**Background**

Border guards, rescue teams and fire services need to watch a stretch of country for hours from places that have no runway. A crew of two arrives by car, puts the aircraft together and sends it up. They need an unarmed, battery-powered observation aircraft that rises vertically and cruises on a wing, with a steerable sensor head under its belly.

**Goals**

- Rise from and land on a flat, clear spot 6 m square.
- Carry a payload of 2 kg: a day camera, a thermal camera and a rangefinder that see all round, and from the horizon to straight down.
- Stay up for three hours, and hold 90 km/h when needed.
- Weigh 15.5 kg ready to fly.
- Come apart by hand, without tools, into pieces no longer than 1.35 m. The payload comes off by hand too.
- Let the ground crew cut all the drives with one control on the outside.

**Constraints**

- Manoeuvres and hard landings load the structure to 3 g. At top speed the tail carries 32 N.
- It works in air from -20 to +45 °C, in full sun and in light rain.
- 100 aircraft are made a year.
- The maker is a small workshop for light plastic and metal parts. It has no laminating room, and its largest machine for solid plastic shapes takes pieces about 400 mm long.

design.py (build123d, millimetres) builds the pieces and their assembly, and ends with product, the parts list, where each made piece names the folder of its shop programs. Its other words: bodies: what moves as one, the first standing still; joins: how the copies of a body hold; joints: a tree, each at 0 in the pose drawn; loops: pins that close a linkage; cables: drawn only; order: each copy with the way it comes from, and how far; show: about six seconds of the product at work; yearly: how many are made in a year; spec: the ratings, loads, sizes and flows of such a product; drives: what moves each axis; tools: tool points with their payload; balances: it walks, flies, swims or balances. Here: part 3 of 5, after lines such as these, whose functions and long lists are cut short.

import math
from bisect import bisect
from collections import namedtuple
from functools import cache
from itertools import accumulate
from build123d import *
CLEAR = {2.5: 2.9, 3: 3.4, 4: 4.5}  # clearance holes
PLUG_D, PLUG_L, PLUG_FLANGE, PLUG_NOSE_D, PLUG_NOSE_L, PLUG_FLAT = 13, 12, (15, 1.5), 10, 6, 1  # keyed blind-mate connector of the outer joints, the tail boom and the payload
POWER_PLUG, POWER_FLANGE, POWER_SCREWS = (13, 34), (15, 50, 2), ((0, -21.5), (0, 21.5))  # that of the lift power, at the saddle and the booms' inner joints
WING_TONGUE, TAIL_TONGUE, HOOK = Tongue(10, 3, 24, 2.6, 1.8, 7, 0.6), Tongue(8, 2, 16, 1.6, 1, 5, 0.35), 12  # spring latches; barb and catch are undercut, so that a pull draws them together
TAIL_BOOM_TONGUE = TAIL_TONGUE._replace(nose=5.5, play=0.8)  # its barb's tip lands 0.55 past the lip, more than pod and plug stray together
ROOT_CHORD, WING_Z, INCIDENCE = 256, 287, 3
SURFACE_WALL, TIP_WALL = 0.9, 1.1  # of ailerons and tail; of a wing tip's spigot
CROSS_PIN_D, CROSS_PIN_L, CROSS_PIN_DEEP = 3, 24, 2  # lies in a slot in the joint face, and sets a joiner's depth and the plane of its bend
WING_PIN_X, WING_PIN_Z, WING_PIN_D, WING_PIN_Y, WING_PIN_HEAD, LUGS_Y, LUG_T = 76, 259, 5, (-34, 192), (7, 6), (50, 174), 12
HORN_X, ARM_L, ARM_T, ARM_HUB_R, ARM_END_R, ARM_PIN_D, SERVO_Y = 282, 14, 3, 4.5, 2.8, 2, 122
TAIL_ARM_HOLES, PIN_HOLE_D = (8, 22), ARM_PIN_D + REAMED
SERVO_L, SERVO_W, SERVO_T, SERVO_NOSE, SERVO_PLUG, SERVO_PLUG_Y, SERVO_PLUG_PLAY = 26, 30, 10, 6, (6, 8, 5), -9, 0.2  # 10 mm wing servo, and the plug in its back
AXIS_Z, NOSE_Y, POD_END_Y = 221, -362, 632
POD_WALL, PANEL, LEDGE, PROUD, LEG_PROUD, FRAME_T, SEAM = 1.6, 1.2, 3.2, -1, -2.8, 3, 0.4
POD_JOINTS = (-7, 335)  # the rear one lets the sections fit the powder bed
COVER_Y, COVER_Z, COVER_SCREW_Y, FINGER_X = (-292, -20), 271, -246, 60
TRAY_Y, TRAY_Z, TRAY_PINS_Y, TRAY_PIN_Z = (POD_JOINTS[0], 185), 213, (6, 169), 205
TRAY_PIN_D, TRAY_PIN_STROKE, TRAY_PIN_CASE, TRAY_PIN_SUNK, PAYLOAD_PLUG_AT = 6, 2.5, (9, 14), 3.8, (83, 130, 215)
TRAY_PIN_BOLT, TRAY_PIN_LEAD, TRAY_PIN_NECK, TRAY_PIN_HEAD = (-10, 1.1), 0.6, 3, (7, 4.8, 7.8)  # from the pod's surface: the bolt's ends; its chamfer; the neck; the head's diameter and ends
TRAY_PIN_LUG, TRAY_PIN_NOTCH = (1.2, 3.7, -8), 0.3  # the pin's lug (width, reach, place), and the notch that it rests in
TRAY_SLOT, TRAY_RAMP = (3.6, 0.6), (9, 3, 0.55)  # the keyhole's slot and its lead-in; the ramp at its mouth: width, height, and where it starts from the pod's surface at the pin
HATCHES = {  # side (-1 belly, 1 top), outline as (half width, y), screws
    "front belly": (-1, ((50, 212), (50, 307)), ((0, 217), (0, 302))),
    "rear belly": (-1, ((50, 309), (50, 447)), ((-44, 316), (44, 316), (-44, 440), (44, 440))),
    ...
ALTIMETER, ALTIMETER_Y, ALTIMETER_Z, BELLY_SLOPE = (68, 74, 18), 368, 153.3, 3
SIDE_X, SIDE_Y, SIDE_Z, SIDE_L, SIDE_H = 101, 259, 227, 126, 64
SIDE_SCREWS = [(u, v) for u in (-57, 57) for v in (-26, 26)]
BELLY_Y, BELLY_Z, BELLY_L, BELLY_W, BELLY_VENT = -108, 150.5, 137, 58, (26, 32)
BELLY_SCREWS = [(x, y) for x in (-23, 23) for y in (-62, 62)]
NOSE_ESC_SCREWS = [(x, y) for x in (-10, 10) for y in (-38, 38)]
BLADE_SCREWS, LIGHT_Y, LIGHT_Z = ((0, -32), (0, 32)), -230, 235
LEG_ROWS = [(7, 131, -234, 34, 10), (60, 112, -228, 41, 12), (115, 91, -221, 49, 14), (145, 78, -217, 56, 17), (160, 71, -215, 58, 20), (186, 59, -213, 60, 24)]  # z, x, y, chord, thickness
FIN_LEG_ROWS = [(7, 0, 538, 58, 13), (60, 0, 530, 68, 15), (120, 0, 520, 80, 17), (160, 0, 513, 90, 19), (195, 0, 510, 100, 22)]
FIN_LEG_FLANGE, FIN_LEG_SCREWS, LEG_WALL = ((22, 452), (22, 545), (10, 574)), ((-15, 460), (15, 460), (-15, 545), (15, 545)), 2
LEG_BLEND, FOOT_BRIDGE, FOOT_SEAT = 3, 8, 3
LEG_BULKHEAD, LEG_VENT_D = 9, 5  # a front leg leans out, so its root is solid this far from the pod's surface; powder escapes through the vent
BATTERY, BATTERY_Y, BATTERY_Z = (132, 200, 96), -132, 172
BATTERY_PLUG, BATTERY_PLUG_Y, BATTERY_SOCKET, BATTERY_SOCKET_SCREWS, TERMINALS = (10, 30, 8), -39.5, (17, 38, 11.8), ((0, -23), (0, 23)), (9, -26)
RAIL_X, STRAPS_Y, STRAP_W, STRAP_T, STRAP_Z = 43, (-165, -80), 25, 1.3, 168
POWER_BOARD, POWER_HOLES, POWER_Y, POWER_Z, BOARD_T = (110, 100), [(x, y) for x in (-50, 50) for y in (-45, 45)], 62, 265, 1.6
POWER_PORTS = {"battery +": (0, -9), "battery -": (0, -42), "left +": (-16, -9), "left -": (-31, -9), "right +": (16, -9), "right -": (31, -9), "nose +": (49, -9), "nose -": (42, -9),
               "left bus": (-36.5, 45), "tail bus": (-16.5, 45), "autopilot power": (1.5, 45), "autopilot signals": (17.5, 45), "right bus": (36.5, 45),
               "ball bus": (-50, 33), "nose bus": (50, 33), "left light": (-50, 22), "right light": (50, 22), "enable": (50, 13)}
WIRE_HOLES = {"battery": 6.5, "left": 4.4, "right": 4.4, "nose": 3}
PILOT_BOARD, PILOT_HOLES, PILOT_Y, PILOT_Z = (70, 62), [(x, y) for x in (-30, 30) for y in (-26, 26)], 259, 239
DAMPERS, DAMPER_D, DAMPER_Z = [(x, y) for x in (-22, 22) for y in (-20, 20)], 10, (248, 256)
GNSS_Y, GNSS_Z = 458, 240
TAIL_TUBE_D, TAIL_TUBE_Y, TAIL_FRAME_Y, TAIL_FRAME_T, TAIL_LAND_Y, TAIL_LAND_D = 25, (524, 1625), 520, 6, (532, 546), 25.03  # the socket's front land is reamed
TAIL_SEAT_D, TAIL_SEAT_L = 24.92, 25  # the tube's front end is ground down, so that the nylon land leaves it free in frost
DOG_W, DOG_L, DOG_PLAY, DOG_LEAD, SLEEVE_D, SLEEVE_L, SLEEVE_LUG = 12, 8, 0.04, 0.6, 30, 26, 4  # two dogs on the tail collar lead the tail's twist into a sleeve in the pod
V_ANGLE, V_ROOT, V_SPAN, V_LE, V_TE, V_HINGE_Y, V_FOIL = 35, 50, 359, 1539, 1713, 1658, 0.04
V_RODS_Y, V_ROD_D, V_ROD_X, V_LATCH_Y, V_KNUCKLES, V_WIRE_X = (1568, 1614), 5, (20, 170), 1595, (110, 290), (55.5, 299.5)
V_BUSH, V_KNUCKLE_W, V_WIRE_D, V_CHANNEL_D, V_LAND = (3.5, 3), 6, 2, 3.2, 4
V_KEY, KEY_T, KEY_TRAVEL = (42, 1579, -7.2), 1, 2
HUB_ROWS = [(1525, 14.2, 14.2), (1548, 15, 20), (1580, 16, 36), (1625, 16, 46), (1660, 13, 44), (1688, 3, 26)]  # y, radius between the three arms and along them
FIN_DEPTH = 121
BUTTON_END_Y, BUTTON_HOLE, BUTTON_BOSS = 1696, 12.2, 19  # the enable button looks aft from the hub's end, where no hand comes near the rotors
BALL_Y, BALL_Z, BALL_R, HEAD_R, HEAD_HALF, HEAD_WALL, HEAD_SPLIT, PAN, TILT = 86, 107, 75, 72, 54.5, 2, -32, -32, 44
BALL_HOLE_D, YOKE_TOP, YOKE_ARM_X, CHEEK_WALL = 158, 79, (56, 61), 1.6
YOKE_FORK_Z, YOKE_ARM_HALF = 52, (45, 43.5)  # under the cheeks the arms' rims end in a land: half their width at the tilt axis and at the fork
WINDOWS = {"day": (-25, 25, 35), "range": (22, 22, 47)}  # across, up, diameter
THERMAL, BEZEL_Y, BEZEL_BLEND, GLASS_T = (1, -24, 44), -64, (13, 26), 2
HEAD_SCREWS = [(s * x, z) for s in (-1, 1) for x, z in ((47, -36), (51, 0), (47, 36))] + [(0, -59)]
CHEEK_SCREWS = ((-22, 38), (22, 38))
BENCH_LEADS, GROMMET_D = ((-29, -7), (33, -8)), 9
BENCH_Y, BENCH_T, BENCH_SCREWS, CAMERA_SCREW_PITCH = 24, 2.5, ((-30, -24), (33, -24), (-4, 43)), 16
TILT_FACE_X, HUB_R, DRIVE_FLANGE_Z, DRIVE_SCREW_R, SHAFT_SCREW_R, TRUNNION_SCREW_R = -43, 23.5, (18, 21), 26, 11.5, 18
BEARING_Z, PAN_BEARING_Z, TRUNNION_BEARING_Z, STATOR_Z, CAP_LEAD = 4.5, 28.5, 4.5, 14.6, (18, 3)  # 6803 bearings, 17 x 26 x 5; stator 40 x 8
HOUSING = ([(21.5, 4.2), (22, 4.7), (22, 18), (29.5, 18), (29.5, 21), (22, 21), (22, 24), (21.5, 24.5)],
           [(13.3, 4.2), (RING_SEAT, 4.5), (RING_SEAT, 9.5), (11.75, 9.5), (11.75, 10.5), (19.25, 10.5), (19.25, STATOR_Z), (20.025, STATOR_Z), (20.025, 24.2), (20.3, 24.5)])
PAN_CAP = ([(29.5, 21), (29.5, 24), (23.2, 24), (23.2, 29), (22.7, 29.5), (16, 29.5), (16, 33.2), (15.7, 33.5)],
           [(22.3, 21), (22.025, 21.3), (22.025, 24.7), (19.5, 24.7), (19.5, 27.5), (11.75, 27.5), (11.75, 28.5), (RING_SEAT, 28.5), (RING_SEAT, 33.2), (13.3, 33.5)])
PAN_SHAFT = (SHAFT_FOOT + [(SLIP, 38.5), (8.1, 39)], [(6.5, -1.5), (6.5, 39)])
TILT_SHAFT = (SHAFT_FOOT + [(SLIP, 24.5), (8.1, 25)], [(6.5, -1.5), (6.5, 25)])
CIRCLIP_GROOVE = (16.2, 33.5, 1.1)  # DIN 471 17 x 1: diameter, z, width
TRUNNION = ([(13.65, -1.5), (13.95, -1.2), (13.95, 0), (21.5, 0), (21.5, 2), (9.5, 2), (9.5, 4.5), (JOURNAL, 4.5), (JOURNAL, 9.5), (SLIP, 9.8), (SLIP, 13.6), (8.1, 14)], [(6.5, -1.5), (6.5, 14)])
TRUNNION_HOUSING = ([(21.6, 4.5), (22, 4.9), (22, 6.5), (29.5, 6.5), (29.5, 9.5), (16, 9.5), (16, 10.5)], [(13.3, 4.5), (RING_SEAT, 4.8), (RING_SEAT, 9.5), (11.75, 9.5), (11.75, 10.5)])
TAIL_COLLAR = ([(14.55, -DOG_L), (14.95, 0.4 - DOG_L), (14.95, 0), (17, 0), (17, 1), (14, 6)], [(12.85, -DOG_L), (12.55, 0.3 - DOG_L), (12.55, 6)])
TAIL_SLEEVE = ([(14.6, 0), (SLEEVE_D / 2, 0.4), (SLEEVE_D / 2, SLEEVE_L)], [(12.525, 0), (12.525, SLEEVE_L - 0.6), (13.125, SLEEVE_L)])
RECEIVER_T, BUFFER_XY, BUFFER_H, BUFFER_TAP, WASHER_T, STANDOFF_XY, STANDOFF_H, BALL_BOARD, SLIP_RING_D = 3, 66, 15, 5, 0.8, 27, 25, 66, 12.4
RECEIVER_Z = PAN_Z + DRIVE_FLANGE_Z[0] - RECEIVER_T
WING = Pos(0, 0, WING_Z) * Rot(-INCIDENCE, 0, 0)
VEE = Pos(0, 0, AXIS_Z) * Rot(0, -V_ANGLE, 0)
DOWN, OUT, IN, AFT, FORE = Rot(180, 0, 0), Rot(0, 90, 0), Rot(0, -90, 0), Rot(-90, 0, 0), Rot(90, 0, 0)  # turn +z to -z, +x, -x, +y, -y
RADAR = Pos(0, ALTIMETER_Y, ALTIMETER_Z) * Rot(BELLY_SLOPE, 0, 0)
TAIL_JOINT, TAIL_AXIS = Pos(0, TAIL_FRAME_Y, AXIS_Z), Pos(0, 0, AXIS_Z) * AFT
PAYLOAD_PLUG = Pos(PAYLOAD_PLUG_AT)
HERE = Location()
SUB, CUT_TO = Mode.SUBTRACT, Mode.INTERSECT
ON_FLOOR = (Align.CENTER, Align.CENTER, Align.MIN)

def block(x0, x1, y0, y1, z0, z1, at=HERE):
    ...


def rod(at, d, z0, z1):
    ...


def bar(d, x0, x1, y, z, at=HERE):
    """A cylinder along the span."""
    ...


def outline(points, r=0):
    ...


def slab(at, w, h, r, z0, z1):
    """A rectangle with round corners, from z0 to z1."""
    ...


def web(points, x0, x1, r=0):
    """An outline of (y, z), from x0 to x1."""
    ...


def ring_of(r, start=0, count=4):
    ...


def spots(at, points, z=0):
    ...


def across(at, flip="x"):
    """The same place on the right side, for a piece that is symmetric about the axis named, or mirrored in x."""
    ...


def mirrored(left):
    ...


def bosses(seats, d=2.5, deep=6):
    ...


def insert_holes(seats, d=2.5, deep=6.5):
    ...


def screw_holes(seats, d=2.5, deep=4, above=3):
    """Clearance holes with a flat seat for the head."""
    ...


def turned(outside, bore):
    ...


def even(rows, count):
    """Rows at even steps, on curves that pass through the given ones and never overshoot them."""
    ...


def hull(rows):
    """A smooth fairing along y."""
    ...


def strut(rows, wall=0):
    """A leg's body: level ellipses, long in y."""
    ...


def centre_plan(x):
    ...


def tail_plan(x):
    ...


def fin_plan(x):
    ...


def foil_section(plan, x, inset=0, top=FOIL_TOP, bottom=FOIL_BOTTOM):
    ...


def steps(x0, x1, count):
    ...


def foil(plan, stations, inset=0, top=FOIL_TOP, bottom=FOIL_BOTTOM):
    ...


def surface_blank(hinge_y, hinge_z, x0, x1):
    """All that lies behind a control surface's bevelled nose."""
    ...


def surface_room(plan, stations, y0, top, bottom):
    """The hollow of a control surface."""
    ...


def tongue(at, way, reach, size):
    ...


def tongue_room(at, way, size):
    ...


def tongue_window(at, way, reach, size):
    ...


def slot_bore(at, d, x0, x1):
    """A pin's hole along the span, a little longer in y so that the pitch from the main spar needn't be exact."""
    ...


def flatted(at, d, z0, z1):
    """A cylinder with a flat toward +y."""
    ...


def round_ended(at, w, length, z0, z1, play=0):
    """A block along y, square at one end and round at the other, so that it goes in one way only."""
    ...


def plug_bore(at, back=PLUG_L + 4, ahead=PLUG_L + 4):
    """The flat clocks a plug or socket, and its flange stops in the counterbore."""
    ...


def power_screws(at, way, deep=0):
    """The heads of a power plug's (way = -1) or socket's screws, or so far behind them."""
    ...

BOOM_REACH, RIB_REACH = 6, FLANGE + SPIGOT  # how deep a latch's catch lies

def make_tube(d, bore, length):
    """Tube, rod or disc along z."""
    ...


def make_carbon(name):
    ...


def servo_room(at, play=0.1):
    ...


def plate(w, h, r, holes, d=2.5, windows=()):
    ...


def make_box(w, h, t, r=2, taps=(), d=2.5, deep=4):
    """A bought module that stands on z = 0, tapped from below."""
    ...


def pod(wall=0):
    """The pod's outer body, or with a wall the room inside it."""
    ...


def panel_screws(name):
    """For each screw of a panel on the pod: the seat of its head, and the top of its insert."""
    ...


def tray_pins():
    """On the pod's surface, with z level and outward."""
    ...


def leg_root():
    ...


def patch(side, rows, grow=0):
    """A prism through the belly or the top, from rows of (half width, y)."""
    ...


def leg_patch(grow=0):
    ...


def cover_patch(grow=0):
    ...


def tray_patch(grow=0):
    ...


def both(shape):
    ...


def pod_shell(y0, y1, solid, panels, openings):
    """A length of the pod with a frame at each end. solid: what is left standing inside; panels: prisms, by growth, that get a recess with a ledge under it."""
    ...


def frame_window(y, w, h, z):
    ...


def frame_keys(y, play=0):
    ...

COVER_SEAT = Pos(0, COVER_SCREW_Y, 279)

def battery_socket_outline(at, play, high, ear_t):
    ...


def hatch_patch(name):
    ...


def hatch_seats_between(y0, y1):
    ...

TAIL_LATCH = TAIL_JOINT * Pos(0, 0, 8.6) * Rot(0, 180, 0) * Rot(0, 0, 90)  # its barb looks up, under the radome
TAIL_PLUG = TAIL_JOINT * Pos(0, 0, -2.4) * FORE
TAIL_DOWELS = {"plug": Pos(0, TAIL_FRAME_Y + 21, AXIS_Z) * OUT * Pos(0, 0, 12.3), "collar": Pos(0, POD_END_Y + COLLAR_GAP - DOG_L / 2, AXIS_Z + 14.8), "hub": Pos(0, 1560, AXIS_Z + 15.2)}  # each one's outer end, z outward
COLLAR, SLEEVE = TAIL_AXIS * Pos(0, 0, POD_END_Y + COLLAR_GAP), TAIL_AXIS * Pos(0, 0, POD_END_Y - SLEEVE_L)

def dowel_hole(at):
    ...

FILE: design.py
def make_pod_tail():
    """The socket of the tail boom (25 bore), which bears on a reamed land and in the sleeve, and the rear leg's seat."""
    y0, names = POD_JOINTS[1], ("rear belly", "avionics", "service", "radome")
    seats, leg_seats, axis = hatch_seats_between(y0, POD_END_Y), panel_screws("rear leg")[1], TAIL_AXIS
    (land0, land1), free = TAIL_LAND_Y, TAIL_TUBE_D / 2 + 0.4
    bore = [(free, TAIL_FRAME_Y), (free, land0), (TAIL_LAND_D / 2, land0), (TAIL_LAND_D / 2, land1), (free, land1 + 1.5), (free, POD_END_Y + 1)]
    solid = [block(-99, 99, TAIL_FRAME_Y - TAIL_FRAME_T, TAIL_FRAME_Y, AXIS_Z - 17, AXIS_Z + 16), rod(axis, TAIL_TUBE_D + 4, TAIL_FRAME_Y - 1, POD_END_Y), block(-99, 99, GNSS_Y - 14, GNSS_Y + 14, GNSS_Z - 2, GNSS_Z)]
    solid += [block(-99, 99, TAIL_FRAME_Y - FRAME_T, TAIL_FRAME_Y, 140, AXIS_Z)]  # the frame stands on the rear leg
    solid += [rod(SLEEVE, SLEEVE_D + 4, -3, SLEEVE_L)]
    openings = [frame_window(y0, 160, 96, 214), *[hatch_patch(name)(-8) & block(-99, 99, 0, 700, 0, 200) if name == "rear belly" else hatch_patch(name)(-8) & block(-99, 99, 0, 700, GNSS_Z + 1, 300) for name in names],
                *frame_keys(y0, 0.3), axis * turned(bore, [(0, TAIL_FRAME_Y), (0, POD_END_Y + 1)]), plug_bore(TAIL_PLUG, 1, 9), tongue_window(TAIL_LATCH, -1, TAIL_FRAME_T, TAIL_BOOM_TONGUE)]
    openings += [rod(SLEEVE, SLEEVE_D + 0.15, 0, SLEEVE_L + 1) - block(0.1 - DOG_W / 2, DOG_W / 2 - 0.1, -20, 20, -1, SLEEVE_LUG - 0.3, SLEEVE)]  # two lugs clock the sleeve
    openings += [block(-110, -70, y, y + 4, 222, 238) for y in range(396, 440, 9)]  # air outlet, on the right only
    with BuildPart() as piece:
        add(pod_shell(y0, POD_END_Y, solid, [*map(hatch_patch, names), lambda grow: patch(-1, FIN_LEG_FLANGE, grow)], openings))
        add(bosses(seats) + bosses(leg_seats, 3, 7))
        add(insert_holes(seats) + insert_holes(leg_seats, 3, 7.5), mode=SUB)
    return piece.part


def panel_of(prism, outer=0):
    return (prism & pod(outer)) - pod(PANEL)


def make_hatch(name):
    side, rows, _ = HATCHES[name]
    with BuildPart() as piece:
        add(panel_of(patch(side, rows, -SEAM)))
        if name == "front belly":
            add((patch(side, rows, -10) & pod(PROUD)) - pod(PANEL / 2))
        if name == "rear belly":  # the altimeter looks through it
            add(slab(RADAR, ALTIMETER[0] + 4, ALTIMETER[1] + 4, 4, -1, 9))
            add(slab(RADAR, ALTIMETER[0] + 0.2, ALTIMETER[1] + 0.2, 2, -9, 20), mode=SUB)
        if name == "radome":  # a flush flap, whose post presses the tail boom's latch free
            catch = TAIL_FRAME_Y - TAIL_FRAME_T
            add(block(-3, 3, catch - 3.9, catch - 0.5, TAIL_LATCH.position.Z + TAIL_BOOM_TONGUE.t / 2 + TAIL_BOOM_TONGUE.barb + 0.7, 280) & pod(PANEL / 2))
            add((slab(Pos(0, catch + 14), 15.2, 49.2, 5.6, 240, 280) - slab(Pos(0, catch + 14), 14, 48, 5, 239, 281)) & block(-9, 9, 0, catch + 22, 240, 280), mode=SUB)
        add(screw_holes(panel_screws(name)[0]), mode=SUB)
    return piece.part

def make_battery_cover():
    """Slid aft, two hooks go under the pod's ledge, and the thumb screw holds the front. Two fingers lie over the wing's nose; two keepers stop the wing pins."""
    rows = [(-58, 1.5, 280, 285, 2, 2, 282), (-45, 7, 276, 290, 2, 2, 283), (-15, 9, 276, 296, 2, 2, 286), (10, 7, 284, 300, 2, 2, 292), (24, 1.5, 296, 301, 2, 2, 298.5)]
    finger = hull(rows) - [WING * foil(centre_plan, (-20, 20), -1), block(-20, 20, -70, 40, 260, 283.4), block(-20, 20, COVER_Y[1] - 1, 40, 260, 284.6), block(-20, 20, 0, 40, 260, WING_Z)]
    head, low = WING_PIN_Y[0] - WING_PIN_HEAD[1] - 0.6, WING_PIN_Z - WING_PIN_HEAD[0] / 2
    keeper = web([(head - 14, 283.4), (head - 2, low), (head, low), (head, 283.4)], WING_PIN_X - 2, WING_PIN_X + 1)
    hook = web([(COVER_Y[1] + y, z) for y, z in ((-17, 283.4), (-15, 278), (-3.5, 278), (-3.5, 279.5), (-5.5, 280.5), (-8.6, 280.5), (-8.6, 283.4))], 22, 44)
    with BuildPart() as piece:
        add(panel_of(cover_patch(-SEAM)))
        add([Pos(s * FINGER_X) * finger for s in (-1, 1)] + both(keeper) + both(hook))
        add([slab(Pos(0, COVER_SCREW_Y), 44, 34, 3, 283, 285.5), rod(COVER_SEAT, 12, 0, 4.5)])
        add(both(block(32, 34, COVER_SCREW_Y - 10, COVER_Y[1] - 14, 277, 283.4)))  # ribs
        add(rod(COVER_SEAT, CLEAR[4], -1, 9), mode=SUB)
    return piece.part


def make_thumb_screw():
    with BuildPart() as piece:
        Cylinder(10, 4, align=ON_FLOOR)
        add([slab(HERE, 4, 18, 1.5, 3, 9), rod(HERE, 4, -12, 0)])
    return piece.part


BUFFER_SEATS = spots(Pos(0, BALL_Y), ring_of(BUFFER_XY * math.sqrt(2), 45), RECEIVER_Z - BUFFER_H)


def keyhole(at):
    """A push pin's bolt fills the hole, and its neck passes the slot. The ramp inside the rim presses the bolt in as the tray goes up"""
    at = Location(Plane(at.position, Plane(at).z_dir.cross(Vector(0, 0, 1)), (0, 0, 1)))  # y outward, z up
    (gap, lead), (w, high, start), rim = TRAY_SLOT, TRAY_RAMP, TRAY_Z - SEAM - TRAY_PIN_Z
    slot = [(gap / 2, 0), (gap / 2, rim - lead), (gap / 2 + 2 * lead, rim + lead)]
    ramp = [(start, rim - lead), (start, rim + 1), (-4, rim + 1), (-4, rim - lead - high), (start - high / 2, rim - lead - high)]
    return [rod(at * AFT, TRAY_PIN_D + 0.3, -4, 3), at * web(ramp, -w / 2, w / 2), at * Solid.extrude(outline([(x, -4, z) for x, z in slot] + [(-x, -4, z) for x, z in slot[::-1]]), (0, 7, 0))]


def make_payload_tray():
    """The belly round the ball comes off with it, without tools: four push pins hold it, which one hand parks in turn, and the plug on its post mates as it goes in."""
    ball = Pos(0, BALL_Y)
    with BuildPart() as piece:
        add([rod(ball, BALL_HOLE_D + 3, 140, 181), *[rod(at, 15, -40, 0) for at in BUFFER_SEATS], rod(PAYLOAD_PLUG, PLUG_D + 5, -50, 0)])
        add([block(s * BUFFER_XY, s * 110, at.position.Y - 1, at.position.Y + 1, 140, at.position.Z) for at in BUFFER_SEATS for s in [math.copysign(1, at.position.X)]])
        add(pod(PANEL / 2), mode=CUT_TO)
        add(panel_of(tray_patch(-SEAM)))
        add([rod(ball, BALL_HOLE_D, 130, 230), *insert_holes(BUFFER_SEATS, 4, 12), *[cut for at in tray_pins() for cut in keyhole(at)]], mode=SUB)
        add([plug_bore(PAYLOAD_PLUG, 25, 1), block(-12, 0, -4, 4, -25, -9, PAYLOAD_PLUG)], mode=SUB)
    return piece.part


def make_push_pin_case():
    """The pin's lug runs down a groove and a quarter turn round, where the spring seats it in a notch."""
    (d, length), (w, reach, z) = TRAY_PIN_CASE, TRAY_PIN_LUG
    half, rest = w / 2 + 0.05, z - TRAY_PIN_STROKE
    floor = rest - TRAY_PIN_NOTCH - half
    with BuildPart() as piece:
        add(rod(HERE, d, -TRAY_PIN_SUNK - length, -TRAY_PIN_SUNK))
        add(rod(HERE, TRAY_PIN_D + 0.06, 1 - TRAY_PIN_SUNK - length, 0), mode=SUB)
        add([block(0, reach + 0.1, -half, half, floor, top + w / 2, Rot(0, 0, angle)) for angle, top in ((0, z), (90, rest))], mode=SUB)
        add(Pos(0, 0, floor) * Solid.make_cylinder(reach + 0.1, 2 * half, angle=90), mode=SUB)
    return piece.part


def make_push_pin():
    """Pressed in and turned a quarter by its fluted head, it stays in, with its neck in the tray's keyhole."""
    (d, z0, z1), (w, reach, z) = TRAY_PIN_HEAD, TRAY_PIN_LUG
    with BuildPart() as piece:
        add(rod(HERE, TRAY_PIN_D, *TRAY_PIN_BOLT))
        chamfer(piece.edges().sort_by(Axis.Z)[-1], TRAY_PIN_LEAD)
        add([rod(HERE, TRAY_PIN_NECK, 0, z0), rod(HERE, d, z0, z1), bar(w, 0, reach, 0, z)])
        chamfer(piece.edges().sort_by(Axis.Z)[-1], 0.5)
        add([rod(at, 1, z0, z1) for at in spots(HERE, ring_of(d / 2 + 0.2, 15, 12))], mode=SUB)
    return piece.part


def foot_seat(rows, z):
    return Pos(*rows[0][1:3], z) * DOWN


def leg(rows, prism, screws, solid=()):
    """A hollow strut, blended into its flange. The bridge across its lower end takes the foot's screw. solid: what else is left standing inside."""
    end = foot_seat(rows, rows[0][0])
    with BuildPart() as piece:
        add(panel_of(prism, LEG_PROUD))
        add(strut(rows) - pod(PANEL / 2))
        fillet(piece.edges(Select.NEW), LEG_BLEND)
        add(strut([(rows[0][0] - 1, *rows[0][1:]), *rows[1:]], LEG_WALL) - [block(-20, 20, -FOOT_BRIDGE / 2, FOOT_BRIDGE / 2, -7, 2, end), *solid], mode=SUB)
        add(screw_holes(screws, 3, 5.5) + insert_holes([end], deep=5), mode=SUB)
    return piece.part


@cache
def make_left_leg():
    low, high = (Vector(x, y, z) for z, x, y, _, _ in LEG_ROWS[-3:-1])
    vent = rod(Location(Plane(high, z_dir=high - low)), LEG_VENT_D, -30, 30)
    return leg(LEG_ROWS, leg_patch(-SEAM), panel_screws("front leg")[0], [block(-60, 60, -60, 60, -60, LEG_BULKHEAD, leg_root()) - vent])


def make_right_leg():
    return mirrored(make_left_leg())


def make_rear_leg():
    return leg(FIN_LEG_ROWS, patch(-1, FIN_LEG_FLANGE, -SEAM), panel_screws("rear leg")[0])


def make_foot(rows):
    """A sole on one screw, with two pegs that sit in the hollow leg."""
    top, _, _, chord, thick = rows[0]
    with BuildPart() as piece:
        with BuildSketch():
            Ellipse(thick / 2 + 0.5, chord / 2 + 0.5)
        extrude(amount=top)
        fillet(piece.edges().group_by(Axis.Z)[0], 1)
        with BuildSketch(Plane.XY.offset(top)):
            Ellipse(thick / 2 - LEG_WALL - 1.1, chord / 2 - 2 * LEG_WALL - 2)
            Rectangle(thick, FOOT_BRIDGE + 0.5, mode=SUB)
        extrude(amount=2)
        add(screw_holes([Pos(0, 0, FOOT_SEAT) * DOWN], deep=top, above=FOOT_SEAT), mode=SUB)
    return piece.part


def make_chin_blade():
    """The radio's aerial lies in it."""
    with BuildPart() as piece:
        add(slab(HERE, 20, 80, 8, 0, 2))
        add(Solid.make_loft([Wire.make_ellipse(chord / 2, thick / 2, Plane((0, y, z), (0, 1, 0))) for z, y, chord, thick in ((1, 0, 50, 8), (44, 2, 44, 5))]))
        add([rod(HERE, 2.5, -1, 38), *[rod(at, CLEAR[2.5], -1, 3) for at in spots(HERE, BLADE_SCREWS)]], mode=SUB)
    return piece.part


def make_belly_plate():
    return plate(BELLY_W, BELLY_L, 4, BELLY_SCREWS + NOSE_ESC_SCREWS, windows=[((0, 0), BELLY_VENT)])


RADIO_SCREWS = RADIO_TAPS = [(x, y) for x in (-32, 32) for y in (-15, 15)]


def make_left_side_plate():
    """The radio's heat sink."""
    return plate(SIDE_L, SIDE_H, 4, SIDE_SCREWS + RADIO_SCREWS)


def make_right_side_plate():
    return plate(SIDE_L, SIDE_H, 4, SIDE_SCREWS)


def make_button():
    with BuildPart() as piece:
        add([rod(HERE, 14, 0, 1.5), rod(HERE, 9, 0, 1.8), rod(HERE, 12, -12, 0), rod(HERE, 10, -18, 0)])
        with Locations((-2.5, 0, -20), (2.5, 0, -20)):
            Box(0.5, 2.8, 5)
    return piece.part


def make_light_bezel():
    with BuildPart() as piece:
        add(slab(HERE, 34, 20, 9.5, 0, 1.6))
        Hole(5.05)
    return piece.part


def make_light():
    with BuildPart() as piece:
        add(rod(HERE, 10, -8, 3.5))
        fillet(piece.edges().sort_by(Axis.Z)[-1], 1.8)
    return piece.part


def make_battery():
    with BuildPart() as piece:
        Box(*BATTERY, align=ON_FLOOR)
        fillet(piece.edges().filter_by(Axis.Z), 6)
        add(round_ended(Pos(0, BATTERY_PLUG_Y - BATTERY_Y) * Rot(0, 0, 90), *BATTERY_PLUG[:2], -BATTERY_PLUG[2], 0))
        chamfer(piece.edges().group_by(Axis.Z)[0], 1)
    return piece.part


def make_battery_socket():
    """Its ears are screwed into a pocket. The funnel takes the plug 1 mm off centre, and the contact block floats as far, so that the cradle holds the pack"""
    (w, _, high), deep = BATTERY_SOCKET, BATTERY_PLUG[2]
    with BuildPart() as piece:
        add([*battery_socket_outline(HERE, 0, high, 3), block(w / 2 - 1, TERMINALS[1] - BATTERY_PLUG_Y + 5.5, -15, 15, 2, 9)])
        add(round_ended(HERE, *BATTERY_PLUG[:2], high - deep, high, 0.2), mode=SUB)
        chamfer(piece.faces().sort_by(Axis.Z)[-1].inner_wires()[0].edges(), 1.2)
        add([rod(at, CLEAR[2.5], 0, 3) for at in spots(HERE, BATTERY_SOCKET_SCREWS)], mode=SUB)
    return piece.part


def make_plug():
    with BuildPart() as piece:
        add([flatted(HERE, PLUG_D, -PLUG_L, 0), rod(HERE, PLUG_FLANGE[0], -PLUG_FLANGE[1], 0), flatted(HERE, PLUG_NOSE_D, 0, PLUG_NOSE_L)])
        chamfer(piece.edges().group_by(Axis.Z)[-1], 0.8)
    return piece.part


def make_socket():
    with BuildPart() as piece:
        add([flatted(HERE, PLUG_D, 0, PLUG_L), rod(HERE, PLUG_FLANGE[0], 0, PLUG_FLANGE[1])])
        add(flatted(HERE, PLUG_NOSE_D + 0.2, 0, PLUG_NOSE_L + 0.2), mode=SUB)
        chamfer(piece.faces().sort_by(Axis.Z)[0].inner_wires()[0].edges(), 0.6)
    return piece.part


def make_power_connector(way):
    """The plug (way = -1) or the socket: two 6 mm contacts with the signals between them."""
    w, length, t = POWER_FLANGE
    with BuildPart() as piece:
        add([round_ended(HERE, *POWER_PLUG, 0, way * PLUG_L), slab(HERE, w, length, 2, 0, way * t)])
        if way < 0:
            add(round_ended(HERE, *POWER_PLUG, 0, PLUG_NOSE_L + 2, -2.4))
            chamfer(piece.edges().group_by(Axis.Z)[-1], 1)
        else:
            add(round_ended(HERE, *POWER_PLUG, 0, PLUG_NOSE_L + 2.2, -2.2), mode=SUB)
            chamfer(piece.faces().sort_by(Axis.Z)[0].inner_wires()[0].edges(), 0.6)
        with Locations(*power_screws(HERE, way)):
            CounterSinkHole(CLEAR[2.5] / 2, 2.8, t + 0.5, 90)
    return piece.part


def make_board(size, holes, centre=0):
    with BuildPart() as piece:
        with BuildSketch():
            Rectangle(*size)
            with Locations(*holes):
                Circle((3.2 if centre else 2.7) / 2, mode=SUB)
            if centre:
                Circle(centre / 2, mode=SUB)
        extrude(amount=BOARD_T)
    return piece.part


def make_power_board():
    with BuildPart() as piece:
        add(make_board(POWER_BOARD, POWER_HOLES))
        for name, d in WIRE_HOLES.items():
            with Locations(POWER_PORTS[f"{name} +"], POWER_PORTS[f"{name} -"]):
                Hole(d / 2)
    return piece.part


def make_autopilot_board():
    return make_board(PILOT_BOARD, PILOT_HOLES)


BALL_HOLES = [(x, y) for x in (-STANDOFF_XY, STANDOFF_XY) for y in (-STANDOFF_XY, STANDOFF_XY)]


def make_ball_board():
    return make_board((BALL_BOARD, BALL_BOARD), BALL_HOLES, SLIP_RING_D + 1)


def make_battery_strap():
    """Goes through both rails and over the battery"""
    half = [(BATTERY[0] / 2, BATTERY_Z + BATTERY[2]), (BATTERY[0] / 2, BATTERY_Z), (RAIL_X + 2, STRAP_Z)]
    with BuildPart() as piece:
        with BuildSketch(Plane.XZ):
            inside = Polygon(*[(-x, z) for x, z in half], *half[::-1], align=None)
            offset(amount=STRAP_T)
            add(inside, mode=SUB)
        extrude(amount=STRAP_W / 2, both=True)
    return piece.part


def make_tail_collar():
    """Bonded on the tail boom. What is left of its spigot are the two dogs."""
    half = (DOG_W - DOG_PLAY) / 2
    flank = [(half, 0), (half, DOG_LEAD - DOG_L), (half - DOG_LEAD, -DOG_L), (20, -DOG_L), (20, 0)]
    with BuildPart() as piece:
        add(turned(*TAIL_COLLAR))
        add(both(Solid.extrude(outline([(x, -20, z) for x, z in flank]), (0, 40, 0))), mode=SUB)
        add(dowel_hole(COLLAR.inverse() * TAIL_DOWELS["collar"]), mode=SUB)
    return piece.part


def make_tail_sleeve():
    """Bonded in the pod's rear end, slotted for the collar's dogs and the pod's lugs"""
    with BuildPart() as piece:
        add(turned(*TAIL_SLEEVE))
        add([block(-DOG_W / 2, DOG_W / 2, -20, 20, z0, z1) for z0, z1 in ((0, SLEEVE_LUG), (SLEEVE_L - DOG_L - 0.3, SLEEVE_L))], mode=SUB)
    return piece.part


def make_avionics_tray():
    """Hangs on four gel dampers; the autopilot is screwed under it"""
    seats, top = spots(HERE, PILOT_HOLES), PILOT_Z - DAMPER_Z[0]
    with BuildPart() as piece:
        add([slab(HERE, *PILOT_BOARD, 5, top, top + 2), *bosses(seats, deep=-top)])
        add([slab(HERE, 28, 40, 6, top - 1, 0), *insert_holes(seats)], mode=SUB)
    return piece.part


# ======== Tail
TAIL_TUBE = TAIL_AXIS * Pos(0, 0, TAIL_TUBE_Y[0])


def make_tail_boom():
    with BuildPart() as piece:
        add(make_carbon("Tail boom"))
        add(make_tube(TAIL_TUBE_D + 1, TAIL_SEAT_D, TAIL_SEAT_L), mode=SUB)
        add([dowel_hole(TAIL_TUBE.inverse() * at) for at in TAIL_DOWELS.values()], mode=SUB)
    return piece.part


def make_tail_plug():
    """Bonded into the tail boom: the latch and the connector"""
    size = TAIL_BOOM_TONGUE
    with BuildPart() as piece:
        add(rod(TAIL_AXIS, TAIL_TUBE_D - 0.4, TAIL_FRAME_Y, TAIL_TUBE_Y[0]))
        chamfer(piece.edges().sort_by(Axis.Y)[0], 0.8)
        add(rod(TAIL_AXIS, TAIL_TUBE_D - 2.1, TAIL_FRAME_Y, TAIL_FRAME_Y + 26))
        add([plug_bore(TAIL_PLUG, 30), tongue_room(TAIL_LATCH, -1, size), block(-2, size.root, -size.w / 2 - 0.6, size.w / 2 + 0.6, -6, 0, TAIL_LATCH), dowel_hole(TAIL_DOWELS["plug"])], mode=SUB)
        add(tongue(TAIL_LATCH, -1, TAIL_FRAME_T, size))
    return piece.part


V_LATCH = Pos(V_ROOT, V_LATCH_Y) * Rot(90, 0, 0)
V_SERVO = Pos(V_ROOT - 0.5, V_HINGE_Y)
V_STATIONS = [V_ROOT + 0.2 + (V_SPAN - V_ROOT) * math.sin(a) for a in steps(0, 1.45, 16)]
FIN_STATIONS = [10 + (FIN_DEPTH - 10) * math.sin(a) for a in steps(0, 1.4, 12)]
V_KEY_SEAT = Pos(V_KEY) * DOWN


def hub_section(y, between, along):
    """Three hollow curves that blend the two stubs and the fin."""
    arms = (V_ANGLE, 180 - V_ANGLE, 270, 360 + V_ANGLE)
    spot = lambda t, angle: Pos(0, y, AXIS_Z) * Rot(0, -angle, 0) * Pos(between + (along - between) * (0.3 * (2 * t - 1) ** 2 + 0.7 * (2 * t - 1) ** 6))
    return Wire([Edge.make_spline([spot(t, a + (b - a) * t).position for t in (0, 0.04, 0.11, 0.25, 0.5, 0.75, 0.89, 0.96, 1)], parameters=list(range(9))) for a, b in zip(arms, arms[1:])])


def make_tail_hub():
    """Bonded on the tail boom: the lower fin, and two stubs that hold the servos and take the panels."""
    axis, fin = TAIL_AXIS, Pos(0, 0, AXIS_Z) * OUT
    stub = Solid.make_loft([foil_section(lambda x: (le, 1694), x, 0, t, t) for x, le, t in ((6, 1531, 0.055), (V_ROOT, V_LE, 0.045))])
    bulge = web([(V_HINGE_Y + y, z) for y, z in ((-27, -6.6), (9, -6.6), (9, 6.6), (-27, 6.6))], 14, V_ROOT, 2)
    holes = [servo_room(V_SERVO), slab(Pos(0, V_HINGE_Y + SERVO_PLUG_Y - 0.5) * OUT, SERVO_PLUG[2] + 1.5, SERVO_PLUG[1] + 3, 1, 0, 30), tongue_window(V_LATCH, -1, BOOM_REACH, TAIL_TONGUE),
             block(V_ROOT - 14, V_ROOT - BOOM_REACH, V_LATCH_Y - 4.5, V_LATCH_Y + 4.5, -14, 4.6),
             slab(V_KEY_SEAT, 13, 48, 6, 0, 6), slab(V_KEY_SEAT * Pos(0, -13.5), 13, 19, 3, -KEY_TRAVEL, 1), *insert_holes([V_KEY_SEAT], deep=20),
             bar(V_ROD_D + 0.25, V_ROD_X[0] - 1, V_ROOT + 1, V_RODS_Y[0], 0), slot_bore(Pos(0, V_RODS_Y[1]), V_ROD_D + 0.25, V_ROD_X[0] - 1, V_ROOT + 1)]
    with BuildPart() as piece:
        add([Solid.make_loft([hub_section(*row) for row in even(HUB_ROWS, 10)]), fin * foil(fin_plan, FIN_STATIONS, 0, 0.03, 0.03)])
        add(both(VEE * stub))
        add(both(VEE * bulge) + both(rod(VEE * V_KEY_SEAT, 7.6, -3, 1)))
        add(rod(axis, BUTTON_BOSS, 1650, BUTTON_END_Y))
        add([rod(axis, TAIL_TUBE_D + 0.15, 1520, TAIL_TUBE_Y[1]), rod(axis, TAIL_TUBE_D - 5, 1600, 1655), rod(axis, BUTTON_HOLE, 1650, BUTTON_END_Y + 1), dowel_hole(TAIL_DOWELS["hub"])], mode=SUB)
        add(fin * foil(lambda x: (fin_plan(x)[0] + 6, fin_plan(x)[1] - 15), steps(8, 104, 7), 0, 0.024, 0.024), mode=SUB)
        add([side for hole in holes for side in both(VEE * hole)], mode=SUB)
    return piece.part


@cache
def tail_foil():
    return foil(tail_plan, V_STATIONS, 0, V_FOIL, V_FOIL)


def bush_seat(x, way):
    """For a bush of the ruddervator's hinge, with a shoulder behind it."""
    return bar(V_BUSH[0] + 0.1, x - way * 0.2, x + way * V_BUSH[1], V_HINGE_Y, 0) + bar(V_WIRE_D + 0.6, x, x + way * 7, V_HINGE_Y, 0)


def make_tail_panel():
    """One piece serves both sides. Each rod is bonded in two short collars and along a web, while the panel is plugged on the hub."""
    half, end = V_KNUCKLE_W / 2, V_ROD_X[1]
    room = foil(tail_plan, steps(V_ROOT + 11, 320, 6), SURFACE_WALL, V_FOIL, V_FOIL) & block(0, 400, 1500, V_HINGE_Y - 5.4, -20, 20)
    room -= [bar(V_ROD_D + 2.4, x0, x1, y, 0) for y in V_RODS_Y for x0, x1 in ((0, V_ROOT + 18), (end - 14, end))] + [block(0, end, y - 0.5, y + 0.5, -20, 20) for y in V_RODS_Y]
    room -= block(0, V_ROOT + TAIL_TONGUE.root + 4, V_LATCH_Y - 4.4, V_LATCH_Y + 4.4, -20, 20)
    with BuildPart() as piece:
        add(tail_foil())
        split(bisect_by=Plane.XZ.offset(4.2 - V_HINGE_Y))
        add([block(x - half, x + half, V_HINGE_Y - 5, V_HINGE_Y, -1.5, 1.5) + bar(6, x - half, x + half, V_HINGE_Y, 0) for x in V_KNUCKLES])
        add([room, tongue_room(V_LATCH, -1, TAIL_TONGUE), *[bush_seat(x - half, 1) for x in V_KNUCKLES], *[bar(V_ROD_D + 0.3, 0, end + 1, y, 0) for y in V_RODS_Y]], mode=SUB)
        add([bar(4.5, 0, V_ROOT + 13, y, 0) for y in (1555, 1602, 1628)], mode=SUB)  # powder escapes here
        add(block(0, V_ROOT + ARM_T + 1, V_HINGE_Y - ARM_HUB_R - 0.6, V_HINGE_Y, -9, 9), mode=SUB)
        add(tongue(V_LATCH, -1, BOOM_REACH, TAIL_TONGUE))
    return piece.part


RUDDERVATOR_ROOT, V_NOTCH = V_ROOT + ARM_T + 1.2, V_KNUCKLE_W / 2 + 0.3
V_BUSH_SEATS = [(x + way * V_NOTCH, way) for x in V_KNUCKLES for way in (-1, 1)]


def make_ruddervator():
    """The wire is pressed into a short reamed land at the root and lies in a bush on each side of each knuckle. Between them its channel is open to the hollow."""
    root, land = RUDDERVATOR_ROOT, V_WIRE_X[0] + V_LAND
    room = surface_room(tail_plan, steps(root + 14, 320, 5), V_HINGE_Y + 2.2, V_FOIL, V_FOIL) + [bar(V_CHANNEL_D, land, 310, V_HINGE_Y, 0), block(root + 15, 310, V_HINGE_Y, V_HINGE_Y + 3, -1.2, 1.2)]
    room -= [block(x - V_NOTCH - V_BUSH[1] - 1, x + V_NOTCH + V_BUSH[1] + 1, V_HINGE_Y - 5, V_HINGE_Y + 4.6, -9, 9) for x in V_KNUCKLES]
    with BuildPart() as piece:
        add(tail_foil())
        add(surface_blank(V_HINGE_Y, 0, root, 400), mode=CUT_TO)
        add(Solid.extrude(outline([(root - 1, 1692, -9), (80, V_TE + 1, -9), (root - 1, V_TE + 1, -9)]), (0, 0, 18)), mode=SUB)
        add(room, mode=SUB)
        add([block(x - V_NOTCH, x + V_NOTCH, V_HINGE_Y - 5, V_HINGE_Y + 3.5, -9, 9) for x in V_KNUCKLES] + [bush_seat(*seat) for seat in V_BUSH_SEATS], mode=SUB)
        add([bar(V_WIRE_D - 0.01, 0, land + 1, V_HINGE_Y, 0), block(0, V_WIRE_X[0], V_HINGE_Y - 5, V_HINGE_Y + 3.4, -9, 9)], mode=SUB)
        add([*[bar(PIN_HOLE_D, 0, root + 16, V_HINGE_Y + r, 0) for r in TAIL_ARM_HOLES], bar(4, 0, root + 16, V_HINGE_Y + 15, 0)], mode=SUB)  # powder escapes between the drive pins
    return piece.part


def make_latch_key():
    """A leaf on one screw. Pressed in, the wedge on its rear end pushes the tail panel's barb off its catch."""
    wedge = [(V_KEY[1] - V_LATCH_Y - y, V_KEY[2] - z) for y, z in ((0.4, V_KEY[2] - 0.5), (0.4, -6.1), (4, -2.5), (4, V_KEY[2] - 0.5))]
    with BuildPart() as piece:
        with BuildSketch():
            SlotOverall(44, 8, rotation=90)
            with Locations((0, -15), (0, 15)):
                Circle(6)
            Circle(CLEAR[2.5] / 2, mode=SUB)
        extrude(amount=KEY_T)
        add(web(wedge, -1.5, 1.5))
    return piece.part


# ======== Sensor ball: x is the tilt axis, and the windows look along -y
def flanged(profiles, r, d, start=0):
    with BuildPart() as piece:
        add(turned(*profiles))
        with PolarLocations(r, 4, start):
            Cylinder(d / 2, 100, mode=SUB)
    return piece.part


def make_drive_housing():
    """Holds one bearing and the stator; the same piece serves pan and tilt"""
    return flanged(HOUSING, DRIVE_SCREW_R, CLEAR[2.5])


def make_pan_cap():
    with BuildPart() as piece:
        add(flanged(PAN_CAP, DRIVE_SCREW_R, CLEAR[2.5]))
        add(rod(Pos(-CAP_LEAD[0]), CAP_LEAD[1], 26, 31), mode=SUB)  # for the motor's leads
    return piece.part


def make_pan_shaft():
    d, z, w = CIRCLIP_GROOVE
    with BuildPart() as piece:
        add(flanged(PAN_SHAFT, SHAFT_SCREW_R, 2.5, 45))
        add(rod(HERE, 20, z, z + w) - rod(HERE, d, z, z + w), mode=SUB)
    return piece.part


def make_tilt_shaft():
    return flanged(TILT_SHAFT, SHAFT_SCREW_R, 2.5, 45)


def make_trunnion():
    return flanged(TRUNNION, TRUNNION_SCREW_R, CLEAR[2.5], 45)


def make_trunnion_housing():
    return flanged(TRUNNION_HOUSING, DRIVE_SCREW_R, CLEAR[2.5])


def make_receiver():
    """Carries the pan drive and its board on four rubber buffers"""
    reach = BUFFER_XY * math.sqrt(2)
    with BuildPart() as piece:
        with BuildSketch():
            Circle(35)
            for angle in (45, -45):
                SlotCenterToCenter(2 * reach, 16, rotation=angle)
            Circle(22.15, mode=SUB)
            for r, d, start in ((reach, CLEAR[4], 45), (STANDOFF_XY * math.sqrt(2), 3, 45), (DRIVE_SCREW_R, 2.5, 0)):
                with PolarLocations(r, 4, start):
                    Circle(d / 2, mode=SUB)
        extrude(amount=RECEIVER_T)
    return piece.part


def yoke_form(inset=0):
    """A ball below the tilt axis and a drum above it."""
    r = BALL_R - inset
    with BuildPart() as form:
        with BuildSketch(Plane.XZ):
            with BuildLine():
                RadiusArc((0, -r), (r, 0), -r)
                ThreePointArc((r, 0), (r - 0.8, YOKE_TOP / 2), (r - 3, YOKE_TOP))
                Polyline((r - 3, YOKE_TOP), (0, YOKE_TOP), (0, -r))
            make_face()
        revolve(axis=Axis.Z)
    return Rot(0, 0, 90) * form.part


TILT_DRIVE, TRUNNION_AT = Pos(TILT_FACE_X) * IN, Pos(HEAD_HALF) * OUT
ARM_SEATS = [at for face in (Pos(-YOKE_ARM_X[1]) * IN, Pos(YOKE_ARM_X[1]) * OUT) for at in spots(face, ring_of(DRIVE_SCREW_R))]
CHEEK_SEATS = [Pos(YOKE_ARM_X[1], y, z) * OUT for y, z in CHEEK_SCREWS]
CHEEK_POST = 4


def make_yoke():
    x0, x1 = YOKE_ARM_X
    cheek_seats, (low, high) = CHEEK_SEATS + [Rot(0, 0, 180) * at for at in CHEEK_SEATS], YOKE_ARM_HALF
    with BuildSketch(Plane.YZ) as beside_arms:
        with BuildLine():
            ThreePointArc((-low, 0), (0, -low), (low, 0))
            Polyline((low, 0), (high, YOKE_FORK_Z), (90, YOKE_FORK_Z), (90, -90), (-90, -90), (-90, YOKE_FORK_Z), (-high, YOKE_FORK_Z), (-low, 0))
        make_face()
    with BuildPart() as piece:
        add(yoke_form(CHEEK_WALL + 0.2))
        add([block(-x0, x0, -90, 90, -90, YOKE_FORK_Z), *both(block(x1, 90, -90, 90, -90, YOKE_TOP - 5))], mode=SUB)
        extrude(beside_arms.sketch, 90, both=True, mode=SUB)
        add(rod(HERE, 2 * BALL_R - 12, 54, YOKE_TOP - 5) & block(-x0, x0, -90, 90, 0, 90), mode=SUB)
        add([rod(HERE, 104, 40, 60), bar(44.2, -90, 90, 0, 0), rod(HERE, 18.1, 60, 90), block(-68, 68, -3, 3, YOKE_TOP - 6, YOKE_TOP - 1.5), *both(block(x0 - 1, 68, -3, 3, YOKE_TOP - 9, YOKE_TOP - 5))], mode=SUB)
        add([rod(at, CLEAR[2.5], 60, 90) for at in spots(HERE, ring_of(SHAFT_SCREW_R, 45))] + [rod(at, 34, 60, 90) for at in spots(HERE, ring_of(46, 45))], mode=SUB)
        add(insert_holes(ARM_SEATS + cheek_seats, deep=5.5), mode=SUB)
    return piece.part

def make_cheek():
    with BuildPart() as piece:
        add(yoke_form())
        add(yoke_form(CHEEK_WALL) - [rod(at, 8, 0, 20) for at in CHEEK_SEATS], mode=SUB)
        split(bisect_by=Plane.YZ.offset(YOKE_ARM_X[0] - 0.5))
        add(screw_holes([at * Pos(0, 0, CHEEK_POST) for at in CHEEK_SEATS], deep=5, above=15), mode=SUB)
    return piece.part


def window_frame(name):
    """A window's frame at the ball's centre, with z through its glass."""
    x, z, _ = WINDOWS[name]
    return Location(Plane((0, 0, 0), z_dir=(x, -math.sqrt(HEAD_R**2 - x * x - z * z), z)))


def glass_depth(name):
    return round(math.sqrt(HEAD_R**2 - (WINDOWS[name][2] / 2) ** 2) - GLASS_T - 0.3, 1)


THERMAL_AT = Pos(THERMAL[0], 0, THERMAL[1]) * FORE
HEAD_SEATS = [Pos(x, HEAD_SPLIT, z) * FORE for x, z in HEAD_SCREWS]
BENCH = Pos(0, BENCH_Y + BENCH_T) * FORE
PROCESSOR = Pos(0, 52) * FORE
FACE_POST = 4


def notch(at, w, z0, z1):
    """From a screw of the face out to the face's edge."""
    x, z = at.position.X, at.position.Z
    return rod(at, w, z0, z1) + block(0, 12, -w / 2, w / 2, z0, z1, at * Rot(0, 0, math.degrees(math.atan2(z, x))))


@cache
def head_shell():
    """The tilting body: a ball between two flat sides, the tilt drive sunk into one of them."""
    solid = [bar(2 * HUB_R + 4, -60, TILT_FACE_X + 2, 0, 0), bar(2 * HUB_R, HEAD_HALF - 6, 60, 0, 0), *[notch(at, 8, -7, 20) for at in HEAD_SEATS], rod(THERMAL_AT, THERMAL[2] + 5, 50, 80)]
    solid += [rod(window_frame(name), d + 4, glass_depth(name) - 2.5, 80) for name, (_, _, d) in WINDOWS.items()]
    solid += [*[rod(at, 8, -70, 0) for at in spots(BENCH, BENCH_SCREWS)], rod(PROCESSOR, 30, -30, 0) - rod(PROCESSOR, 26, -30, 1)]
    with BuildPart() as piece:
        Sphere(HEAD_R, rotation=(0, 90, 0))
        Box(2 * HEAD_HALF, 200, 200, mode=CUT_TO)
        add((Rot(0, 90, 0) * Solid.make_sphere(HEAD_R - HEAD_WALL) & block(HEAD_WALL - HEAD_HALF, HEAD_HALF - HEAD_WALL, -90, 90, -90, 90)) - solid, mode=SUB)
    return piece.part


def make_ball_body():
    with BuildPart() as piece:
        add(head_shell())
        split(bisect_by=Plane.XZ.offset(-HEAD_SPLIT), keep=Keep.BOTTOM)
        add([rod(TILT_DRIVE, 2 * HUB_R, 0, 20), rod(TILT_DRIVE, 18.1, -5, 1), rod(TRUNNION_AT, 28.3, -9, 1), *[rod(at, CLEAR[2.5], -5, 1) for at in spots(TILT_DRIVE, ring_of(SHAFT_SCREW_R, 45))]], mode=SUB)
        add(insert_holes(HEAD_SEATS, deep=5.5) + insert_holes(spots(BENCH, BENCH_SCREWS) + spots(TRUNNION_AT, ring_of(TRUNNION_SCREW_R, 45))), mode=SUB)
    return piece.part


def bezel():
    """The thermal window's rim, which runs out into the ball."""
    r, top, (wide, deep) = THERMAL[2] / 2 + 3, -BEZEL_Y, BEZEL_BLEND
    with BuildPart() as piece:
        with BuildSketch(Plane.XZ):
            with BuildLine():
                RadiusArc((r, top), (r + wide, top - deep), -50)
                Polyline((r + wide, top - deep), (0, top - deep), (0, top), (r, top))
            make_face()
        revolve(axis=Axis.Z)
    return THERMAL_AT * piece.part - Rot(0, 90, 0) * Solid.make_sphere(HEAD_R - HEAD_WALL / 2)


def make_ball_face():
    seats = [at * Pos(0, 0, FACE_POST) for at in HEAD_SEATS]
    with BuildPart() as piece:
        add(head_shell())
        split(bisect_by=Plane.XZ.offset(-HEAD_SPLIT))
        add(bezel())
        add([rod(THERMAL_AT, THERMAL[2] - 3, 40, 80), rod(THERMAL_AT, THERMAL[2] + 0.1, -BEZEL_Y - GLASS_T - 1, 80)], mode=SUB)
        for name, (_, _, d) in WINDOWS.items():
            add([rod(window_frame(name), d - 3, 55, 80), rod(window_frame(name), d + 0.1, glass_depth(name), 80)], mode=SUB)
        add([rod(at, CLEAR[2.5], -5, 1) + notch(at, 5.6, 0, 30) for at in seats], mode=SUB)
    return piece.part


CAMERAS = {"day": WINDOWS["day"][:2], "range": WINDOWS["range"][:2], "thermal": THERMAL[:2]}
CAMERA_TAPS = [(0, -CAMERA_SCREW_PITCH / 2), (0, CAMERA_SCREW_PITCH / 2)]


def make_bench():
    """The three modules are screwed to it, and it to the ball"""
    with BuildPart() as piece:
        with BuildSketch():
            Polygon((-37, -32), (-20, -48), (22, -48), (41, -30), (41, 36), (24, 49), (-22, 49), (-37, 38), align=None)
            with Locations(*BENCH_SCREWS, *[(x + u, z + v) for x, z in CAMERAS.values() for u, v in CAMERA_TAPS]):
                Circle(CLEAR[2.5] / 2, mode=SUB)
            with Locations(*BENCH_LEADS):
                Circle(GROMMET_D / 2, mode=SUB)
        extrude(amount=BENCH_T)
    return piece.part


def make_grommet():
    r = GROMMET_D / 2
    return turned([(r + 1.2, -1.2), (r + 1.2, 0), (r, 0), (r, BENCH_T), (r + 1.2, BENCH_T), (r + 1.2, BENCH_T + 1.2)], [(3.3, -1.2), (3.3, BENCH_T + 1.2)])


def make_camera(w, h, body, lens_d, length):
    """A sealed module that looks along +z."""
    with BuildPart() as piece:
        add([make_box(w, h, body, 3, CAMERA_TAPS), rod(HERE, lens_d, body, length)])
        add(rod(HERE, lens_d - 4, length - 1.5, length), mode=SUB)
    return piece.part


def make_motor_stator():
    """Frameless 40 x 8: the stack with its end windings."""
    return turned([(18.5, -3.6), (18.5, 0), (20, 0), (20, 8), (18.5, 8), (18.5, 11.6)], [(14, -3.6), (14, 0), (12.75, 0), (12.75, 8), (14, 8), (14, 11.6)])


def make_ring(bore, d, z0, z1):
    return turned([(d / 2, z0), (d / 2, z1)], [(bore / 2, z0), (bore / 2, z1)])


def make_circlip():
    with BuildPart() as piece:
        with BuildSketch():
            Circle(10.4)
            with Locations((0, -10)):
                Rectangle(10, 3.6)
            Circle(CIRCLIP_GROOVE[0] / 2, mode=SUB)
            Rectangle(3.3, 20, align=(Align.CENTER, Align.MAX), mode=SUB)
        extrude(amount=1)
    return piece.part


def make_slip_ring_stator():
    with BuildPart() as piece:
        add([rod(HERE, 22, 0, 2.4), rod(HERE, SLIP_RING_D, -17, 0)])
    return piece.part


def make_buffer_plate(stud):
    with BuildPart() as piece:
        add(rod(HERE, 14.4, 0, 1.5))
        add(rod(HERE, 4, -10, 0) if stud else rod(HERE, 6.2, 0, BUFFER_TAP + 1))
        if not stud:
            add(rod(HERE, 4, 0, BUFFER_TAP), mode=SUB)
    return piece.part


def make_buffer_rubber():
    with BuildPart() as piece:
        add(rod(HERE, 15, 1.5, BUFFER_H - 1.5))
        add(rod(HERE, 6.24, BUFFER_H - BUFFER_TAP - 1.02, BUFFER_H), mode=SUB)
    return piece.part


def make_washer_m4():
    return make_ring(4.3, 9, 0, WASHER_T)


def make_video_processor():
    """Its fan stirs the ball's air, which takes the modules' heat to the shell"""
    with BuildPart() as piece:
        add(make_box(50, 44, 16, 6))
        add(make_ring(10, 23, 11, 16), mode=SUB)
    return piece.part


def make_standoff():
    with BuildPart() as piece:
        with BuildSketch():
            RegularPolygon(2.75, 6, major_radius=False)
        extrude(amount=STANDOFF_H)
        add(rod(HERE, 3, -6, 0))
        add(rod(HERE, 3, STANDOFF_H - 8, STANDOFF_H), mode=SUB)
    return piece.part


# ======== Standard screws, inserts and pins
STANDARD = {"Insert M2.5": "INSERT M2.5x4", "Insert M3": "INSERT M3x4", "Insert M4": "INSERT M4x6", "Cap screw M3x8": "ISO4762 M3x8", "Black screw M3x8": "ISO10642 M3x8",
            **{f"Button screw {size}": f"ISO7380 {size}" for size in ("M2.5x5", "M2.5x6", "M2.5x8", "M2.5x10", "M3x8", "M3x16", "M4x8")},
            **{f"Countersunk screw {size}": f"ISO10642 {size}" for size in ("M2.5x6", "M2.5x8", "M3x8")},
            "Cross pin": f"ISO2338 {CROSS_PIN_D}x{CROSS_PIN_L}", "Dowel 2x6": "ISO2338 2x6", "Dowel 2x10": "ISO2338 2x10"}


@cache
def make_standard(name):
    kind, size = name.split()
    d, length = map(float, size.lstrip("M").split("x"))
    with BuildPart() as piece:
        if kind == "INSERT":
            add(make_ring(d, d + 1, -length, 0))
        elif kind == "ISO2338":
            Cylinder(d / 2, length, align=ON_FLOOR)
            chamfer(piece.edges().filter_by(GeomType.CIRCLE), d / 10)
        else:
            head = {"ISO7380": [(0.95 * d, 0), (0.95 * d, 0.08 * d), (0.87 * d, 0.22 * d), (0.65 * d, 0.43 * d), (0.38 * d, 0.55 * d), (0, 0.55 * d)],
                    "ISO4762": [(0.917 * d, 0), (0.917 * d, 0.9 * d), (0.83 * d, d), (0, d)], "ISO10642": [(1.12 * d, 0), (0, 0)]}[kind]
            neck = (d / 2, -0.62 * d if kind == "ISO10642" else 0)
            revolve(outline([(r, 0, z) for r, z in ((0, -length), (0.38 * d, -length), (d / 2, 0.12 * d - length), neck, *head)]), Axis.Z)
            with BuildSketch(Plane.XY.offset(head[-1][1])):
                RegularPolygon(d / 3, 6, major_radius=False)
            extrude(amount=-0.35 * d, mode=SUB)
    return piece.part


# ======== Where each copy goes, how it gets there and what holds it
places, joins, bodies, joints, drives, loops, order = {}, [], {"airframe": []}, [], [], [], []
SIDES = {1: "Left", -1: "Right"}
X, Y, Z = Vector(1, 0, 0), Vector(0, 1, 0), Vector(0, 0, 1)


def point(at, local=(0, 0, 0), side=1):
    p = (at * Pos(local)).position
    return [round(v, 4) for v in (side * p.X, p.Y, p.Z)]


def heading(at, way, side=1):
    v = (at * Pos(way)).position - at.position
    return [round(c, 7) for c in (side * v.X, v.Y, v.Z)]


def fit(steps, name, at, way=Z, travel=30, to=(), how="glue", body="airframe", side=1, flip="x"):
    """Places a copy, which comes from way in its own frame; with no way it goes in with the copy before."""
    places.setdefault(name, []).append(at if side > 0 else across(at, flip))
    copy = f"{name}-{len(places[name])}"
    if way is None:
        steps[-1]["put"].append(copy)
    else:
        steps.append({"put": [copy], "from": heading(at, way, side), "travel": travel} if steps else {"put": [copy]})
    joins.extend([copy, other, how] for other in ([to] if isinstance(to, str) else to))
    bodies.setdefault(body, []).append(copy)
    return copy


def mount(steps, name, parts, way, travel):
    """Puts in a group that was built aside."""
    steps.extend([{"group": name, "steps": parts}, {"put": [f"@{name}"], "from": way, "travel": travel}])


def fasten(steps, name, seats, into=(), **where):
    """Screws, or inserts pressed into a piece."""
    return [fit(steps, name, at, Z, 14, into, "press", **where) for at in seats]


def hinge(name, on, at, way, side=1, **more):
    joints.append({"name": name, "type": "hinge", "on": on, "moves": name, "at": point(at, side=side), "axis": heading(at, way, side), **more})


def drive(name, by, rated, peak, speed):
    drives.append({"joint": name, "by": by, "rated": rated, "peak": peak, "speed": speed, "brake": False})


def outrunner(steps, kind, at, name, side=1):
    stator = fit(steps, f"{kind} stator", at, Z, 45, side=side)
    fit(steps, f"{kind} magnet ring", at, None, body=name, side=side)
    return [stator, fit(steps, f"{kind} bell", at, None, body=name, side=side)]


def servo(steps, at, arm_name, arm_at, name, side):
    """A servo with its lead plugged in and its arm screwed on."""
    case = fit(steps, "Servo case", at, side=side, flip="z")
    fit(steps, "Servo plug", at, None, side=side, flip="z")
    drive(name, [case, fit(steps, "Servo output", arm_at, None, body=name, side=side)], 0.5, 0.9, 400)
    arm = fit(steps, arm_name, arm_at, Z, 10, body=name, side=side)
    fasten(steps, "Button screw M2.5x5", [arm_at * Pos(0, 0, ARM_T)], body=name, side=side)
    return case, arm


def power_connector(steps, at, way, into, side=1):
    """The plug (way = -1) or the socket, on two screws."""
    fasten(steps, "Insert M2.5", power_screws(at, way, POWER_FLANGE[2]), into, side=side)
    fit(steps, "Power plug" if way < 0 else "Power socket", at, Z * -way, 20, side=side)
    fasten(steps, "Countersunk screw M2.5x6", power_screws(at, way), side=side)


def joiner(steps, name, at, pin_x, into, side):
    """With its cross pin pressed in, as a group."""
    parts = []
    bar_ = fit(parts, name, at, to=into, side=side, flip="y")
    fit(parts, "Cross pin", at * Pos(pin_x, -CROSS_PIN_L / 2) * AFT, -Z, 25, bar_, "press", side=side)
    steps.append({"group": bar_, "steps": parts})
    return bar_


def foot(name, rows, leg_, side=1):
    fasten(order, "Insert M2.5", [foot_seat(rows, rows[0][0])], leg_, side=side)
    fit(order, name, Pos(*rows[0][1:3]), -Z, 10, side=side)
    fasten(order, "Button screw M2.5x8", [foot_seat(rows, FOOT_SEAT)], side=side)
